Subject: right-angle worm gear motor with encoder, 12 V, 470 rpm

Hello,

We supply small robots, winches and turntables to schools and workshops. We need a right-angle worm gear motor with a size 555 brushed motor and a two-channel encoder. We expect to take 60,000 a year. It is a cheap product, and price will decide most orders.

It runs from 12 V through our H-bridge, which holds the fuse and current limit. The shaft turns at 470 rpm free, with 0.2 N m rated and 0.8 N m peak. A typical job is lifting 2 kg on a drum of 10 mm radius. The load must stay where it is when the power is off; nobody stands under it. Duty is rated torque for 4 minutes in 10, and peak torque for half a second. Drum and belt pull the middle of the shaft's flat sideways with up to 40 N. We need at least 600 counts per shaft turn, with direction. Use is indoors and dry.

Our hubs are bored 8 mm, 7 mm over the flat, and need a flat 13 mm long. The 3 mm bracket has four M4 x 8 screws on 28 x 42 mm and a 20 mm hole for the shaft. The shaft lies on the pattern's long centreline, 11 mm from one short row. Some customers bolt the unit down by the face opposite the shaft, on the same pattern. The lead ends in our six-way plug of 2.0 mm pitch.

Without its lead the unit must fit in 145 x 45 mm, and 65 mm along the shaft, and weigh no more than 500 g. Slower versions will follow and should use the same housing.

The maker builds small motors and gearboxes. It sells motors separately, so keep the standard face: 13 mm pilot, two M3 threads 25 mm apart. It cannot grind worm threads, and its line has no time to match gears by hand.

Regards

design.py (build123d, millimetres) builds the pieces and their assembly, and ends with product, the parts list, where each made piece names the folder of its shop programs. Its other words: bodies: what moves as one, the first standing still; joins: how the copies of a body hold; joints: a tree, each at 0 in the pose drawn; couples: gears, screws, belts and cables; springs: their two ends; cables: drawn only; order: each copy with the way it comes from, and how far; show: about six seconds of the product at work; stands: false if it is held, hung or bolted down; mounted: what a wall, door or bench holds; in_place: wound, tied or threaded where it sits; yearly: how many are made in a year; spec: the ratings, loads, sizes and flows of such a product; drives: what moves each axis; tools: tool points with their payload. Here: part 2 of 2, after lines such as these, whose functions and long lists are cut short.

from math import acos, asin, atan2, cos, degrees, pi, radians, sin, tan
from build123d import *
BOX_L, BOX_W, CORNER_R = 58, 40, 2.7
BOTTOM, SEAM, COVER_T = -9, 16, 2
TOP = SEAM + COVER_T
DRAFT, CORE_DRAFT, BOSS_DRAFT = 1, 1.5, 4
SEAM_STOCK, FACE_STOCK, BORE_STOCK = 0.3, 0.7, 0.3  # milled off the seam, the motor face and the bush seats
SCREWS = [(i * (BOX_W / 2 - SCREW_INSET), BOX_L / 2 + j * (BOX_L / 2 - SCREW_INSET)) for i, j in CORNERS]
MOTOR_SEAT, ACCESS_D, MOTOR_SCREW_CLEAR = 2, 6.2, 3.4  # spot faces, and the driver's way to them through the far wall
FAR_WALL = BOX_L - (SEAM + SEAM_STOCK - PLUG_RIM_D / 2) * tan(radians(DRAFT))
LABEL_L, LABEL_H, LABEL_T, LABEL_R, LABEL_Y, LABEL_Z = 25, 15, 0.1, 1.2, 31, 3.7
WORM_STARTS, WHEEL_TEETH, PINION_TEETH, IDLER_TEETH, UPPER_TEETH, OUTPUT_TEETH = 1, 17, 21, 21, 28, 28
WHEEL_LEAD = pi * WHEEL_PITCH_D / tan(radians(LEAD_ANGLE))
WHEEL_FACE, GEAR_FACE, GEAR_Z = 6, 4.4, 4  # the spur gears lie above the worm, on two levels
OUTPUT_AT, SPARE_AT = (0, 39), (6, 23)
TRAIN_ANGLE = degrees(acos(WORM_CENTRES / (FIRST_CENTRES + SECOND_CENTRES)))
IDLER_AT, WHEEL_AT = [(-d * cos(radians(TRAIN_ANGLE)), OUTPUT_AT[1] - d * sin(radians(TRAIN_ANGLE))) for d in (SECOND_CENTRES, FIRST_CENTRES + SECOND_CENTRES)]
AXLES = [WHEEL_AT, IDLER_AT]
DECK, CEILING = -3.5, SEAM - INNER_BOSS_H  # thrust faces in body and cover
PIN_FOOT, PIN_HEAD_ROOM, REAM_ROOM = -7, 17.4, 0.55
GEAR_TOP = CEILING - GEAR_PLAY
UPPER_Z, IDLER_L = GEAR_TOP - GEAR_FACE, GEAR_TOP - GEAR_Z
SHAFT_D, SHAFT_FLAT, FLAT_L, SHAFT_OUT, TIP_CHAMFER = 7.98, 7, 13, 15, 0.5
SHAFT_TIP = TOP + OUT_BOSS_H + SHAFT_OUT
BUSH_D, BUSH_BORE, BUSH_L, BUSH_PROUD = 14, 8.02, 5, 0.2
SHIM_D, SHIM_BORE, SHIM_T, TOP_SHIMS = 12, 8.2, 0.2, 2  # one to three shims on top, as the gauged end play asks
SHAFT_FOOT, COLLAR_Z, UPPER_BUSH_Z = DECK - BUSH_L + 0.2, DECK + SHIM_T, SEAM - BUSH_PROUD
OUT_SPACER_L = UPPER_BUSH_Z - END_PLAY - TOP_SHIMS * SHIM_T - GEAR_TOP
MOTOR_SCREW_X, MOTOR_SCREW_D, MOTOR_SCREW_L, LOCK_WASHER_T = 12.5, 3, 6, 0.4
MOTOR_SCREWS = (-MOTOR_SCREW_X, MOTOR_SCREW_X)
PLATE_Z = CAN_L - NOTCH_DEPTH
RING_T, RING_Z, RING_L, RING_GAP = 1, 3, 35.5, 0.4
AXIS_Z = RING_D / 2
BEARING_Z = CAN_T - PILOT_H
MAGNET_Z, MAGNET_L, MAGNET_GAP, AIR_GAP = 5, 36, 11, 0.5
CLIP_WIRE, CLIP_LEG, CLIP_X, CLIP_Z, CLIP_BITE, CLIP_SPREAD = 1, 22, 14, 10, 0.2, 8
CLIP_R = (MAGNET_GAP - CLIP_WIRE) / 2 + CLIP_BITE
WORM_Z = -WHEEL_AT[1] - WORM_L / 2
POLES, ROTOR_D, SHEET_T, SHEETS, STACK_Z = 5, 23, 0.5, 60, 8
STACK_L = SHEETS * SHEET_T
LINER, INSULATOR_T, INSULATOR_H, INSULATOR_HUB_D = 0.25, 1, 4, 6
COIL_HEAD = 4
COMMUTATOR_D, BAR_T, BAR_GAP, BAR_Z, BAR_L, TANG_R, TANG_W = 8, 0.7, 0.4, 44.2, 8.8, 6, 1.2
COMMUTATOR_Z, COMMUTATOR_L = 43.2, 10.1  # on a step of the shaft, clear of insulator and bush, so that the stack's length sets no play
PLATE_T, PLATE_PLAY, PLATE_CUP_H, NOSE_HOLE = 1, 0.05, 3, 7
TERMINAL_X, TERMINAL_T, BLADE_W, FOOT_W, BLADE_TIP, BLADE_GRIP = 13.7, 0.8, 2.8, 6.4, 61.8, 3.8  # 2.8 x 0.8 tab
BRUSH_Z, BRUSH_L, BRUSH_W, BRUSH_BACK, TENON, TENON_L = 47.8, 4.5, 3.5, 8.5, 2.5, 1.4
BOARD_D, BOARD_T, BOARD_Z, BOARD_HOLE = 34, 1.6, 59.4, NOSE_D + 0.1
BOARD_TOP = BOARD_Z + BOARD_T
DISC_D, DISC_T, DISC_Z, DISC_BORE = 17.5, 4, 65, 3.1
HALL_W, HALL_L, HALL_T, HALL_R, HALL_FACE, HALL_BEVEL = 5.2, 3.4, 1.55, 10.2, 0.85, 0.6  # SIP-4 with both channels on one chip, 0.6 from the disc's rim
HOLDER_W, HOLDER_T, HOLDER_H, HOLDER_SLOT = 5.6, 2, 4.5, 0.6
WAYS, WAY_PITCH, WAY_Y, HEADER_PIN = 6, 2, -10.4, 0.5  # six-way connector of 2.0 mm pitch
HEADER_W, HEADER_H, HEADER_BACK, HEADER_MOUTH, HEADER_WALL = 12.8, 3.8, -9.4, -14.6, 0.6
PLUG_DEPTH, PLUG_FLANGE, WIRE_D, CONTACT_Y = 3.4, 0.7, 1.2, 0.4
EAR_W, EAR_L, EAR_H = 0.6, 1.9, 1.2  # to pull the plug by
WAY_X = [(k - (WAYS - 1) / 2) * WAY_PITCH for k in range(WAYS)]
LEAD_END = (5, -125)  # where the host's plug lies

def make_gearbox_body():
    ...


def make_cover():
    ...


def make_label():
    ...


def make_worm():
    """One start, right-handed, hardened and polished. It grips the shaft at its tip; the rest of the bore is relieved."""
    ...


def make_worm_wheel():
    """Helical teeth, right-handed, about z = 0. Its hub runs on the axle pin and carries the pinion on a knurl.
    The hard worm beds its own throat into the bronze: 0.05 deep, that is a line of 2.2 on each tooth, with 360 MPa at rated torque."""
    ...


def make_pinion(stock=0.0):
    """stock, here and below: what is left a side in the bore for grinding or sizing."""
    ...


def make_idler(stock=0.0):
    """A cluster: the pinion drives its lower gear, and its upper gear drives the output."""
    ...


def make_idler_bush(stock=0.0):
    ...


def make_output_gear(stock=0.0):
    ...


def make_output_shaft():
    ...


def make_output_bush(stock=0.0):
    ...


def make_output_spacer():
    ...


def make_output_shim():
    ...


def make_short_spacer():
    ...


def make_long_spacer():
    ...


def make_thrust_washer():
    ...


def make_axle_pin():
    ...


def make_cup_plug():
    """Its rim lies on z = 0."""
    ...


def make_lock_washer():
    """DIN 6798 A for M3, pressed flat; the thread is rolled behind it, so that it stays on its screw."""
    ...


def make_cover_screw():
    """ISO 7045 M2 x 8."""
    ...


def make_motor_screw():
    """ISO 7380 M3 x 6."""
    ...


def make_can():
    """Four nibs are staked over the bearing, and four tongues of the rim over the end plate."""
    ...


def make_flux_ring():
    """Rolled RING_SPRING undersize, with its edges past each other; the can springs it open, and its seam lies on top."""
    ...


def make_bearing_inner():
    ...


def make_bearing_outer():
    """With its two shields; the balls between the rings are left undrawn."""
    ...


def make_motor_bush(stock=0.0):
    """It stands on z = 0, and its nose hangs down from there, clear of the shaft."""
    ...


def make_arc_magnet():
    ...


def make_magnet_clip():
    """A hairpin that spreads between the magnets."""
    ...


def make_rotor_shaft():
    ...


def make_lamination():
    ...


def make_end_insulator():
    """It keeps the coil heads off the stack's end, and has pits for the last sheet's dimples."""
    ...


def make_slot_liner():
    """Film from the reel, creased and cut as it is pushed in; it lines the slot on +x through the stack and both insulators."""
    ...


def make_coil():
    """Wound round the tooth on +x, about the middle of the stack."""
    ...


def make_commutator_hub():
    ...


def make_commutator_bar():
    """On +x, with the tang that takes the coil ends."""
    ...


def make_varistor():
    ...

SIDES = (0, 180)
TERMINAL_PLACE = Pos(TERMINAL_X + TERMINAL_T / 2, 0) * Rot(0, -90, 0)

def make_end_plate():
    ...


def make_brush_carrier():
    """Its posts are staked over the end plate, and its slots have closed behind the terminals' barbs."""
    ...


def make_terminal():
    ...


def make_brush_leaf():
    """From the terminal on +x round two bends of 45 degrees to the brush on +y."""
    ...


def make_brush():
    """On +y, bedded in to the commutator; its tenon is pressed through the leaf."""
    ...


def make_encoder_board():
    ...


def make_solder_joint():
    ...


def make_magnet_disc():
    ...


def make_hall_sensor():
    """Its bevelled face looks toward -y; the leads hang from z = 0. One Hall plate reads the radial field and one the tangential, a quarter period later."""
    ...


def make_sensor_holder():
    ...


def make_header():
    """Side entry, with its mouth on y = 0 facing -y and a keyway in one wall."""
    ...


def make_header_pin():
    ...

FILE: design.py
def make_plug():
    """About the wires' plane, with the back of its flange on y = -PLUG_FLANGE."""
    with BuildPart() as plug:
        Box(HEADER_W - 2 * HEADER_WALL + 0.02, PLUG_DEPTH, HEADER_H - 2 * HEADER_WALL + 0.02, align=(Align.CENTER, Align.MIN, Align.CENTER))
        Box(HEADER_W + 0.2, PLUG_FLANGE, HEADER_H, align=(Align.CENTER, Align.MAX, Align.CENTER))
        with Locations((0, -PLUG_FLANGE, HEADER_H / 2)):
            with GridLocations(HEADER_W + 0.1 + EAR_W, 0, 2, 1):
                Box(EAR_W, EAR_L, EAR_H, align=(Align.CENTER, Align.MIN, Align.MAX))
        with Locations((0, 0, HEADER_WALL - HEADER_H / 2)):
            Box(WAY_PITCH - 0.1, PLUG_DEPTH, HEADER_WALL - 0.1, align=(Align.CENTER, Align.MIN, Align.MAX))
        with Locations(*[(x, 0) for x in WAY_X]):
            Box(WIRE_D + 0.1, 2 * PLUG_DEPTH, WIRE_D + 0.1, mode=Mode.SUBTRACT)
    return plug.part


def make_crimp_contact():
    with BuildPart() as contact:
        Box(WIRE_D + 0.1, PLUG_DEPTH - CONTACT_Y, WIRE_D + 0.1, align=(Align.CENTER, Align.MIN, Align.CENTER))
        with Locations((0, 1)):
            Box(HEADER_PIN, PLUG_DEPTH, HEADER_PIN, align=(Align.CENTER, Align.MIN, Align.CENTER), mode=Mode.SUBTRACT)
    return contact.part


# ---- Places
def in_box(at=(0, 0), z=0, turn=0):
    return Pos(*at, AXIS_Z + z) * Rot(0, 0, turn)


def in_motor(z=0, turn=0):
    return Pos(0, 0, AXIS_Z) * Rot(90, 0, 0) * Pos(0, 0, z) * Rot(0, 0, turn)


def spot(place, *at):
    """The point at in the frame place."""
    return [round(v, 3) for v in (place * Pos(*at)).position]


TEETH = [k * 360 / POLES for k in range(POLES)]
LABEL_PLACE = in_box((BOX_W / 2 - (SEAM + SEAM_STOCK - LABEL_Z) * tan(radians(DRAFT)), LABEL_Y), LABEL_Z) * Rot(0, 90 + DRAFT, 0) * Rot(0, 0, 90)
HEADER_PLACE = in_motor(BOARD_TOP) * Pos(0, HEADER_MOUTH)
PLUG_PLACES = [HEADER_PLACE * Pos(0, 0, HEADER_H / 2), Pos(*LEAD_END, HEADER_H / 2) * Rot(0, 0, 180) * Rot(0, 180, 0)]

if __name__ == "__main__":
    output_bush, output_shim, liner = make_output_bush(), make_output_shim(), make_slot_liner()
    axle_pin, cover_screw, motor_screw, lock_washer, cup_plug = make_axle_pin(), make_cover_screw(), make_motor_screw(), make_lock_washer(), make_cup_plug()
    magnet, clip, lamination, insulator, coil, bar = make_arc_magnet(), make_magnet_clip(), make_lamination(), make_end_insulator(), make_coil(), make_commutator_bar()
    terminal, leaf, brush, solder = make_terminal(), make_brush_leaf(), make_brush(), make_solder_joint()
    header_pin, plug, contact = make_header_pin(), make_plug(), make_crimp_contact()
    assembly = Compound(children=[
        in_box() * make_gearbox_body(),  # Gearbox body-1
        in_box() * make_cover(),  # Cover-1
        *[in_box(at, TOP) * cover_screw for at in SCREWS],  # Cover screw
        LABEL_PLACE * make_label(),  # Label-1
        *[in_box(at, PIN_FOOT) * axle_pin for at in AXLES],  # Axle pin
        *[in_box(OUTPUT_AT, z) * output_bush for z in (DECK - BUSH_L, UPPER_BUSH_Z)],  # Output bush
        *[in_box((x, FAR_WALL)) * Rot(-90, 0, 0) * cup_plug for x in MOTOR_SCREWS],  # Cup plug
        *[in_box((x, MOTOR_SEAT)) * Rot(-90, 0, 0) * lock_washer for x in MOTOR_SCREWS],  # Lock washer
        *[in_box((x, MOTOR_SEAT + LOCK_WASHER_T)) * Rot(-90, 0, 0) * motor_screw for x in MOTOR_SCREWS],  # Motor screw
        in_motor(WORM_Z, 180) * make_worm(),  # Worm-1
        in_box(WHEEL_AT) * make_worm_wheel(),  # Worm wheel-1
        in_box(WHEEL_AT, GEAR_Z, TRAIN_ANGLE) * make_pinion(),  # Pinion-1
        in_box(IDLER_AT, GEAR_Z, TRAIN_ANGLE) * make_idler(),  # Idler-1
        in_box(IDLER_AT, GEAR_Z) * make_idler_bush(),  # Idler bush-1
        in_box(OUTPUT_AT, UPPER_Z, TRAIN_ANGLE + 180 / OUTPUT_TEETH) * make_output_gear(),  # Output gear-1
        in_box(OUTPUT_AT) * make_output_shaft(),  # Output shaft-1
        in_box(OUTPUT_AT, GEAR_TOP) * make_output_spacer(),  # Output spacer-1
        *[in_box(OUTPUT_AT, z) * output_shim for z in (DECK, *[GEAR_TOP + OUT_SPACER_L + k * SHIM_T for k in range(TOP_SHIMS)])],  # Output shim
        in_box(IDLER_AT, DECK) * make_long_spacer(),  # Long spacer-1
        in_box(WHEEL_AT, GEAR_Z + GEAR_FACE) * make_short_spacer(),  # Short spacer-1
        in_box(WHEEL_AT, DECK) * make_thrust_washer(),  # Thrust washer-1
        in_motor() * make_can(),  # Can-1
        in_motor(RING_Z) * make_flux_ring(),  # Flux ring-1
        in_motor(BEARING_Z) * make_bearing_outer(),  # Bearing outer-1
        in_motor(BEARING_Z) * make_bearing_inner(),  # Bearing inner-1
        in_motor(PLATE_Z + PLATE_CUP_H) * Rot(180, 0, 0) * make_motor_bush(),  # Motor bush-1
        *[in_motor(MAGNET_Z, side) * magnet for side in SIDES],  # Arc magnet
        *[in_motor(CLIP_Z, side) * Pos(CLIP_X, 0) * clip for side in SIDES],  # Magnet clip
        in_motor() * make_rotor_shaft(),  # Rotor shaft-1
        *[in_motor(STACK_Z + k * SHEET_T) * lamination for k in range(SHEETS)],  # Lamination
        *[place * insulator for place in (in_motor(STACK_Z) * Rot(180, 0, 0), in_motor(STACK_Z + STACK_L))],  # End insulator
        *[in_motor(STACK_Z - INSULATOR_T, turn + 180 / POLES) * liner for turn in TEETH],  # Slot liner
        *[in_motor(STACK_Z + STACK_L / 2, turn) * coil for turn in TEETH],  # Coil
        in_motor(COMMUTATOR_Z) * make_commutator_hub(),  # Commutator hub-1
        *[in_motor(BAR_Z, turn + 180 / POLES) * bar for turn in TEETH],  # Commutator bar
        in_motor(BAR_Z + BAR_T) * make_varistor(),  # Varistor-1
        in_motor(PLATE_Z) * make_end_plate(),  # End plate-1
        in_motor(PLATE_Z) * make_brush_carrier(),  # Brush carrier-1
        *[in_motor(BRUSH_Z, side) * TERMINAL_PLACE * terminal for side in SIDES],  # Terminal
        *[in_motor(BRUSH_Z, side) * leaf for side in SIDES],  # Brush leaf
        *[in_motor(BRUSH_Z, side) * brush for side in SIDES],  # Brush
        in_motor(BOARD_Z) * make_encoder_board(),  # Encoder board-1
        *[in_motor(BOARD_TOP, side) * Pos(TERMINAL_X, 0) * solder for side in SIDES],  # Solder joint
        in_motor(BOARD_TOP) * Pos(0, HALL_R) * make_sensor_holder(),  # Sensor holder-1
        in_motor(BOARD_TOP + HOLDER_H) * Pos(0, HALL_R) * make_hall_sensor(),  # Hall sensor-1
        in_motor(DISC_Z) * make_magnet_disc(),  # Magnet disc-1
        HEADER_PLACE * make_header(),  # Header-1
        *[in_motor(BOARD_TOP) * Pos(x, WAY_Y) * header_pin for x in WAY_X],  # Header pin
        *[place * plug for place in PLUG_PLACES],  # Plug
        *[place * Pos(x, CONTACT_Y) * contact for place in PLUG_PLACES for x in WAY_X],  # Crimp contact
    ])


# ---- Product
def copies(name, count, first=1):
    return [f"{name}-{k}" for k in range(first, first + count)]


def made(name, material, finish, **more):
    return {name: {"folder": name.lower().replace(" ", "_"), "material": material, "finish": finish, **more}}


def put(*names, way=(0, 0, 1), travel=40, **more):
    return {"put": list(names), "from": list(way), "travel": travel, **more}


def hinge(name, at, axis):
    return {"name": name, "type": "hinge", "on": "frame", "moves": name, "at": at, "axis": axis}


UP, DOWN, FRONT, REAR = (0, 0, 1), (0, 0, -1), (0, 1, 0), (0, -1, 0)
LAMINATIONS, LINERS, COILS, BARS = copies("Lamination", SHEETS), copies("Slot liner", POLES), copies("Coil", POLES), copies("Commutator bar", POLES)
SHIMS = copies("Output shim", 1 + TOP_SHIMS)
BEARING = "ball bearing 694 ZZ, 4 x 11 x 4"
MOTOR_SCREW = "button head screw ISO7380 M3x6 with captive serrated washer"
COMMUTATOR = "commutator, 5 bars, 8 mm, for a 3.175 shaft"
HEADER = "header, 6 ways, 2.0 mm pitch, side entry, 2 A continuous"
PLUG = "crimp plug, 6 ways, 2.0 mm pitch, keyed, 2 A continuous"

# Rails, both from the host through the six-way lead:
#   12 V, 2 A running and 10 A at a start or stall: red and white, over the board's copper pours to the terminals, leaves, brushes and coils.
#     A start lasts 0.03 s, and 10 A for 0.5 s warms a contact by 30 K. The host's H-bridge holds fuse and stop, and folds back to 2 A after that time
#   5 to 12 V, 10 mA: blue and black, to the two-channel Hall sensor and its 10 k pull-ups; channel A returns on yellow, channel B on green
WIRE_COLOURS = ["#c8202a", "black", "#16704a", "#1f3a9e", "#e6cf1c", "#f1f1e4"]
BUNDLE = [(4.3, 0.65), (2.6, 2), (5.6, 0.65), (3.9, 2), (5.2, 2.4), (5.4, 3.7)]  # where each wire lies in the lead: x, z
LEAD = [{"d": WIRE_D, "finish": f"{colour} plastic", "through": [
    ["frame", spot(PLUG_PLACES[0], x, CONTACT_Y, 0), [0, 0, -1]],
    ["frame", [x, -BOARD_TOP - HEADER_H / 2 - 0.2, AXIS_Z + HEADER_MOUTH - PLUG_FLANGE - 0.3], [0, -0.4, -1]],
    ["frame", [(x + bx) / 2, -DISC_Z - 8, min(bz, 1.9)], [(bx - x) / 20, -1, 0]],
    ["frame", [bx, -DISC_Z - 22, bz], [0, -1, 0]],
    ["frame", spot(PLUG_PLACES[1], x, -PLUG_FLANGE - 4, 0), [0, -1, 0]],
    ["frame", spot(PLUG_PLACES[1], x, CONTACT_Y, 0), [0, -1, 0]]]} for x, (bx, bz), colour in zip(WAY_X, BUNDLE, WIRE_COLOURS)]
COIL_ENDS = [{"d": 0.4, "finish": "copper", "through": [
    ["rotor", spot(in_motor(STACK_Z + STACK_L + INSULATOR_T + COIL_HEAD / 2, turn + side * 16), 7.5, 0, 0), list(REAR)],
    ["rotor", spot(in_motor(BAR_Z, turn + side * 180 / POLES), TANG_R - 0.4, 0, 0), list(REAR)]]} for turn in TEETH for side in (-1, 1)]

product = {
    "name": "Worm gear motor with Hall encoder, 12 V, 470 rpm",
    "yearly": 60000,
    "pieces": {
        **made("Gearbox body", "zinc", "zinc"),
        **made("Cover", "zinc", "zinc"),
        **made("Label", "PET", "white plastic"),
        **made("Worm", "alloy steel 42CrMo4", "steel"),
        **made("Worm wheel", "phosphor bronze", "bronze"),
        **made("Pinion", "sintered steel", "steel"),
        **made("Idler", "sintered steel", "steel"),
        **made("Idler bush", "sintered bronze", "bronze"),
        **made("Output gear", "sintered steel", "steel"),
        **made("Output shaft", "steel C45", "steel"),
        **made("Output bush", "sintered bronze", "bronze"),
        **made("Output spacer", "sintered bronze", "bronze"),
        **made("Long spacer", "sintered bronze", "bronze"),
        **made("Short spacer", "sintered bronze", "bronze"),
        **made("Output shim", "spring steel", "steel"),
        **made("Thrust washer", "spring steel", "steel"),
        **made("Can", "steel DC01", "bright zinc steel", set=True),
        **made("Flux ring", "galvanised steel DX51D", "zinc steel"),
        **made("Motor bush", "sintered bronze", "bronze"),
        **made("Magnet clip", "spring steel", "steel", flexible=True),
        **made("Rotor shaft", "stainless steel 420", "steel"),
        **made("Lamination", "electrical steel M400-50A", "steel"),  # the strip comes with its insulating coat on both sides
        **made("End insulator", "PA6-GF30", "#3f7a4a plastic"),
        **made("End plate", "galvanised steel DX51D", "zinc steel"),
        **made("Brush carrier", "PA6-GF30", "#d8d6b8 plastic", set=True),
        **made("Terminal", "brass C260", "tin"),
        **made("Brush leaf", "phosphor bronze", "bronze", flexible=True),
        **made("Sensor holder", "PA6", "black plastic"),
        **made("Encoder board", "FR4", "#1f9a55 plastic"),
        "Cover screw": {"bought": "ISO7045 M2x8", "finish": "zinc steel"},
        "Motor screw": {"bought": MOTOR_SCREW, "material": "bolt steel 23MnB4", "finish": "zinc steel", "grams": 0.5,
                        "threads": [{"male": True, "d": MOTOR_SCREW_D, "pitch": 0.5, "from": [0, 0, -LOCK_WASHER_T], "to": [0, 0, -MOTOR_SCREW_L]}]},
        "Lock washer": {"bought": MOTOR_SCREW, "material": "spring steel", "finish": "zinc steel", "grams": 0.06},
        "Axle pin": {"bought": "hardened and ground dowel pin ISO 8734, 3 x 24", "material": "bearing steel 100Cr6", "finish": "steel", "grams": 1.3},
        "Cup plug": {"bought": "flanged blanking plug for a 6.2 hole, NBR 70 Shore A", "material": "rubber NBR", "finish": "black rubber", "grams": 0.1},
        "Bearing outer": {"bought": BEARING, "material": "bearing steel 100Cr6", "finish": "steel", "grams": 1.2},
        "Bearing inner": {"bought": BEARING, "material": "bearing steel 100Cr6", "finish": "steel", "grams": 0.5},
        "Arc magnet": {"bought": "ferrite arc magnet Y30 for size 555 motors", "material": "ferrite", "finish": "#3a3a3c plastic", "grams": 27.5},
        "Coil": {"bought": "self-bonding enamelled copper wire 0.4 mm, 52 turns", "material": "copper", "finish": "copper", "grams": 4.8},
        "Slot liner": {"bought": "polyester slot insulation film 0.25 mm, class B", "material": "PET", "finish": "white plastic", "grams": 0.2},
        "Commutator hub": {"bought": COMMUTATOR, "material": "bakelite", "finish": "#4a2c1c plastic", "grams": 0.6},
        "Commutator bar": {"bought": COMMUTATOR, "material": "copper", "finish": "copper", "grams": 0.25},
        "Varistor": {"bought": "ring varistor, 5 electrodes, 22 V", "material": "ceramic", "finish": "#77736a plastic", "grams": 0.25},
        "Brush": {"bought": "copper-graphite brush for size 555 motors", "material": "graphite", "finish": "#2c2a29 plastic", "grams": 0.25},
        "Solder joint": {"bought": "solder Sn99Cu", "material": "tin", "finish": "tin", "grams": 0.12},
        "Hall sensor": {"bought": "two-channel quadrature Hall latch A1262, SIP-4, 4 to 24 V, 1.7 mT", "material": "epoxy", "finish": "black plastic", "grams": 0.1},
        "Magnet disc": {"bought": "rubber-bonded ferrite encoder magnet, 22 poles", "material": "ferrite", "finish": "#56504a plastic", "grams": 3.1},
        "Header": {"bought": HEADER, "material": "PA6", "finish": "#eeeedd plastic", "grams": 0.15},
        "Header pin": {"bought": HEADER, "material": "brass C260", "finish": "tin", "grams": 0.014},
        "Plug": {"bought": PLUG, "material": "PA6", "finish": "#eeeedd plastic", "grams": 0.1},
        "Crimp contact": {"bought": PLUG, "material": "phosphor bronze", "finish": "tin", "grams": 0.03},
    },
    "bodies": {
        "frame": ["Gearbox body-1"],
        "output": ["Output shaft-1", "Output gear-1", "Output spacer-1", *SHIMS],
        "idler": ["Idler-1", "Idler bush-1"],
        "wheel": ["Worm wheel-1", "Pinion-1", "Short spacer-1"],
        "rotor": ["Rotor shaft-1", "Worm-1", *LAMINATIONS, "End insulator-1", "End insulator-2", *LINERS, *COILS, "Commutator hub-1", *BARS, "Varistor-1",
                  "Bearing inner-1", "Magnet disc-1"],
    },
    "joins": [
        ["Label-1", "Gearbox body-1", "glue"],
        *[[name, "Gearbox body-1", "press"] for name in ("Axle pin-1", "Axle pin-2", "Output bush-1", "Cup plug-1", "Cup plug-2")],
        ["Output bush-2", "Cover-1", "press"],
        ["Output gear-1", "Output shaft-1", "press"],
        ["Pinion-1", "Worm wheel-1", "press"],
        ["Idler bush-1", "Idler-1", "press"],
        *[[name, "Rotor shaft-1", "press"] for name in ("Worm-1", "Bearing inner-1", *LAMINATIONS, "End insulator-1", "End insulator-2", "Commutator hub-1", "Magnet disc-1")],
        *[[name, "End insulator-2", "tie"] for name in COILS],  # wound round the tooth and both insulators
        *[[coil, liner, "glue"] for coil, liner in zip(COILS, LINERS)],  # by the wire's bonding coat
        *[["Varistor-1", name, "solder"] for name in BARS],
        ["Can-1", "Bearing outer-1", "stake"],
        ["Motor bush-1", "End plate-1", "press"],
        ["Flux ring-1", "Can-1", "press"],  # a split sleeve that grips by its own spring
        *[[name, "Can-1", "glue"] for name in copies("Arc magnet", 2)],
        ["Can-1", "End plate-1", "stake"],
        ["Brush carrier-1", "End plate-1", "stake"],
        *[join for k in (1, 2) for join in (
            [f"Terminal-{k}", "Brush carrier-1", "press"], [f"Brush leaf-{k}", f"Terminal-{k}", "solder"], [f"Brush-{k}", f"Brush leaf-{k}", "press"],
            [f"Solder joint-{k}", f"Terminal-{k}", "solder"], [f"Solder joint-{k}", "Encoder board-1", "solder"])],
        *[[name, "Encoder board-1", "solder"] for name in ("Hall sensor-1", *copies("Header pin", WAYS))],
        ["Plug-1", "Header-1", "press"],
    ],
    "joints": [
        hinge("output", spot(in_box(OUTPUT_AT, UPPER_Z)), list(UP)),
        hinge("idler", spot(in_box(IDLER_AT, GEAR_Z)), list(UP)),
        hinge("wheel", spot(in_box(WHEEL_AT)), list(UP)),
        hinge("rotor", spot(in_motor(STACK_Z)), list(FRONT)),
    ],
    "couples": [
        {"follows": "idler", "drive": "output", "ratio": -OUTPUT_TEETH / UPPER_TEETH, "between": ["Idler-1", "Output gear-1"]},
        {"follows": "wheel", "drive": "idler", "ratio": -IDLER_TEETH / PINION_TEETH, "between": ["Pinion-1", "Idler-1"]},
        {"follows": "rotor", "drive": "wheel", "ratio": -WHEEL_TEETH / WORM_STARTS, "between": ["Worm-1", "Worm wheel-1"]},
    ],
    "springs": [{"copy": f"Magnet clip-{k}", "from": ["frame", spot(in_motor(CLIP_Z, side), CLIP_X, -CLIP_R, 0)], "to": ["frame", spot(in_motor(CLIP_Z, side), CLIP_X, CLIP_R, 0)]}
                for k, side in enumerate(SIDES, 1)],
    # 13.4 mN m/A and 1.15 ohm give 8,000 rpm at 12 V; through 17 : 1 that is 470 rpm. The train passes 56 % running (friction 0.05) and 37 % from rest (0.1):
    # 0.22 N m at 2 A and 0.84 N m stalled. Duty: rated torque for 4 minutes in 10 (S3 40 %, the case 35 K over the room), peak torque for 0.5 s
    "drives": [{"joint": "output", "by": ["Arc magnet-1", "Coil-1"], "rated": 0.2, "peak": 0.8, "speed": 470 * 6}],
    "cables": LEAD + COIL_ENDS,
    # The sintered bushes come filled with oil. A mandrel keeps the bore of each, and of the wheel's hub, to size while it is pressed
    "order": [
        # The die packs the sheets on their dimples, and counts them to a stack of 30 within 0.3
        {"group": "stack", "steps": [{"put": LAMINATIONS[:1]}, *[put(name, way=REAR, travel=2) for name in LAMINATIONS[1:]]]},
        # Blades in the slot mouths clock insulators and commutator to the teeth. A current pulse bakes the coils solid, and the rotor is balanced with putty
        {"group": "rotor", "steps": [
            {"put": ["Rotor shaft-1"]},
            put("End insulator-1", way=REAR, travel=70), put("@stack", way=REAR, travel=70), put("End insulator-2", way=REAR),
            put(*LINERS, way=REAR), put("Commutator hub-1", *BARS, way=REAR),
            {"put": COILS, "in_place": "wound"},
            put("Varistor-1", way=REAR)]},
        *[{"group": f"brush arm {k}", "steps": [
            {"put": [f"Terminal-{k}"]}, put(f"Brush leaf-{k}", way=(-side, 0, 0), travel=10), put(f"Brush-{k}", way=(0, 0, -side), travel=10)]} for k, side in ((1, 1), (2, -1))],
        {"group": "end cap", "steps": [
            {"put": ["End plate-1"]}, put("Motor bush-1", way=FRONT, travel=10), put("Brush carrier-1", way=FRONT, travel=15),
            put("@brush arm 1", way=FRONT, travel=20), put("@brush arm 2", way=FRONT, travel=20)]},
        # The magnets are magnetised in the can
        {"group": "stator", "steps": [
            {"put": ["Can-1"]}, put("Bearing outer-1", "Bearing inner-1", way=REAR, travel=65),
            put(*copies("Arc magnet", 2), way=REAR, travel=60), put(*copies("Magnet clip", 2), way=REAR, travel=55), put("Flux ring-1", way=FRONT, travel=60)]},
        # The rotor stands with its shaft's rear end on the anvil, in a sleeve that keeps the journal straight and centres the can's bore.
        # The bearing is pushed home by its inner ring and the worm is pressed after it, so that no force passes the balls.
        # The motor is then turned over onto the can's face, and two pins hold the brushes apart while the end cap goes on
        {"group": "motor", "steps": [
            {"put": ["@rotor"]}, put("@stator", way=FRONT, travel=80), put("Worm-1", way=FRONT, travel=20), put("@end cap", way=REAR, travel=30)]},
        {"group": "wheel cluster", "steps": [{"put": ["Worm wheel-1"]}, put("Pinion-1", travel=15)]},
        {"group": "idler", "steps": [{"put": ["Idler-1"]}, put("Idler bush-1", travel=15)]},
        {"group": "output shaft", "steps": [{"put": ["Output shaft-1"]}, put("Output gear-1")]},
        {"group": "cover", "steps": [{"put": ["Cover-1"]}, put("Output bush-2", way=DOWN, travel=15)]},
        {"group": "encoder", "steps": [
            {"put": ["Encoder board-1"]}, put("Sensor holder-1", way=REAR, travel=10), put("Hall sensor-1", way=REAR, travel=12),
            put("Header-1", *copies("Header pin", WAYS), way=REAR, travel=10)]},
        {"put": ["Gearbox body-1"]},
        put("Output bush-1", travel=30),
        put("@motor", way=REAR, travel=25),
        # Each screw, with its captive washer, is set in from the open top; only the driver passes the far wall
        *[{"put": [f"Motor screw-{k}", f"Lock washer-{k}"], "path": [[0, 8, 0], [0, 0, 25]]} for k in (1, 2)],
        put(*copies("Cup plug", 2), way=FRONT, travel=10),
        put(*copies("Axle pin", 2), travel=30),
        put("Thrust washer-1", "Long spacer-1", "Output shim-1", travel=30),
        put("@wheel cluster", travel=25, lead=WHEEL_LEAD, at=spot(in_box(WHEEL_AT))),
        put("@idler", travel=20), put("@output shaft", travel=30),
        put("Short spacer-1", "Output spacer-1", travel=30),
        # The spacer's height under the seam is gauged, and shims are added until 0.1 to 0.3 of end play is left
        *[put(name, travel=30) for name in SHIMS[1:]],
        # Teeth and pins get 3 g of lithium grease before the cover goes on, and its screws a drop of thread locker
        put("@cover", travel=30), put(*copies("Cover screw", 4), travel=15),
        put("@encoder", way=REAR, travel=20),
        put(*copies("Solder joint", 2), way=REAR, travel=10),
        put("Magnet disc-1", way=REAR, travel=10),
        put("Plug-1", *copies("Crimp contact", WAYS), way=DOWN, travel=8),
        put("Plug-2", *copies("Crimp contact", WAYS, WAYS + 1), travel=10),
        # The unit is run in under load, both ways, and tested
        put("Label-1", way=(1, 0, 0), travel=10),
    ],
    "show": [{"move": {"output": 360}, "seconds": 3, "steady": True}, {"move": {"output": 0}, "seconds": 3, "steady": True}],
    "tools": [{"on": "Output shaft-1", "at": spot(in_box(OUTPUT_AT, SHAFT_TIP - FLAT_L / 2)), "payload_kg": 2}],  # lifted on a drum of 10 mm radius
    "stands": False,
    "mounted": ["Gearbox body-1"],
    "spec": {
        "grams": 430,
        "size": [BOX_W, None, AXIS_Z + SHAFT_TIP],
        "volts": 12, "watts": 24,
        "loads": [{"joint": "output", "newton_metres": 0.8}, {"on": "Output shaft-1", "newtons": 40, "way": [1, 0, 0], "at": spot(in_box(OUTPUT_AT, SHAFT_TIP - FLAT_L / 2))}],
        "mates": [["Cover-1", "M4"], ["Gearbox body-1", "M4"]],
    },
}
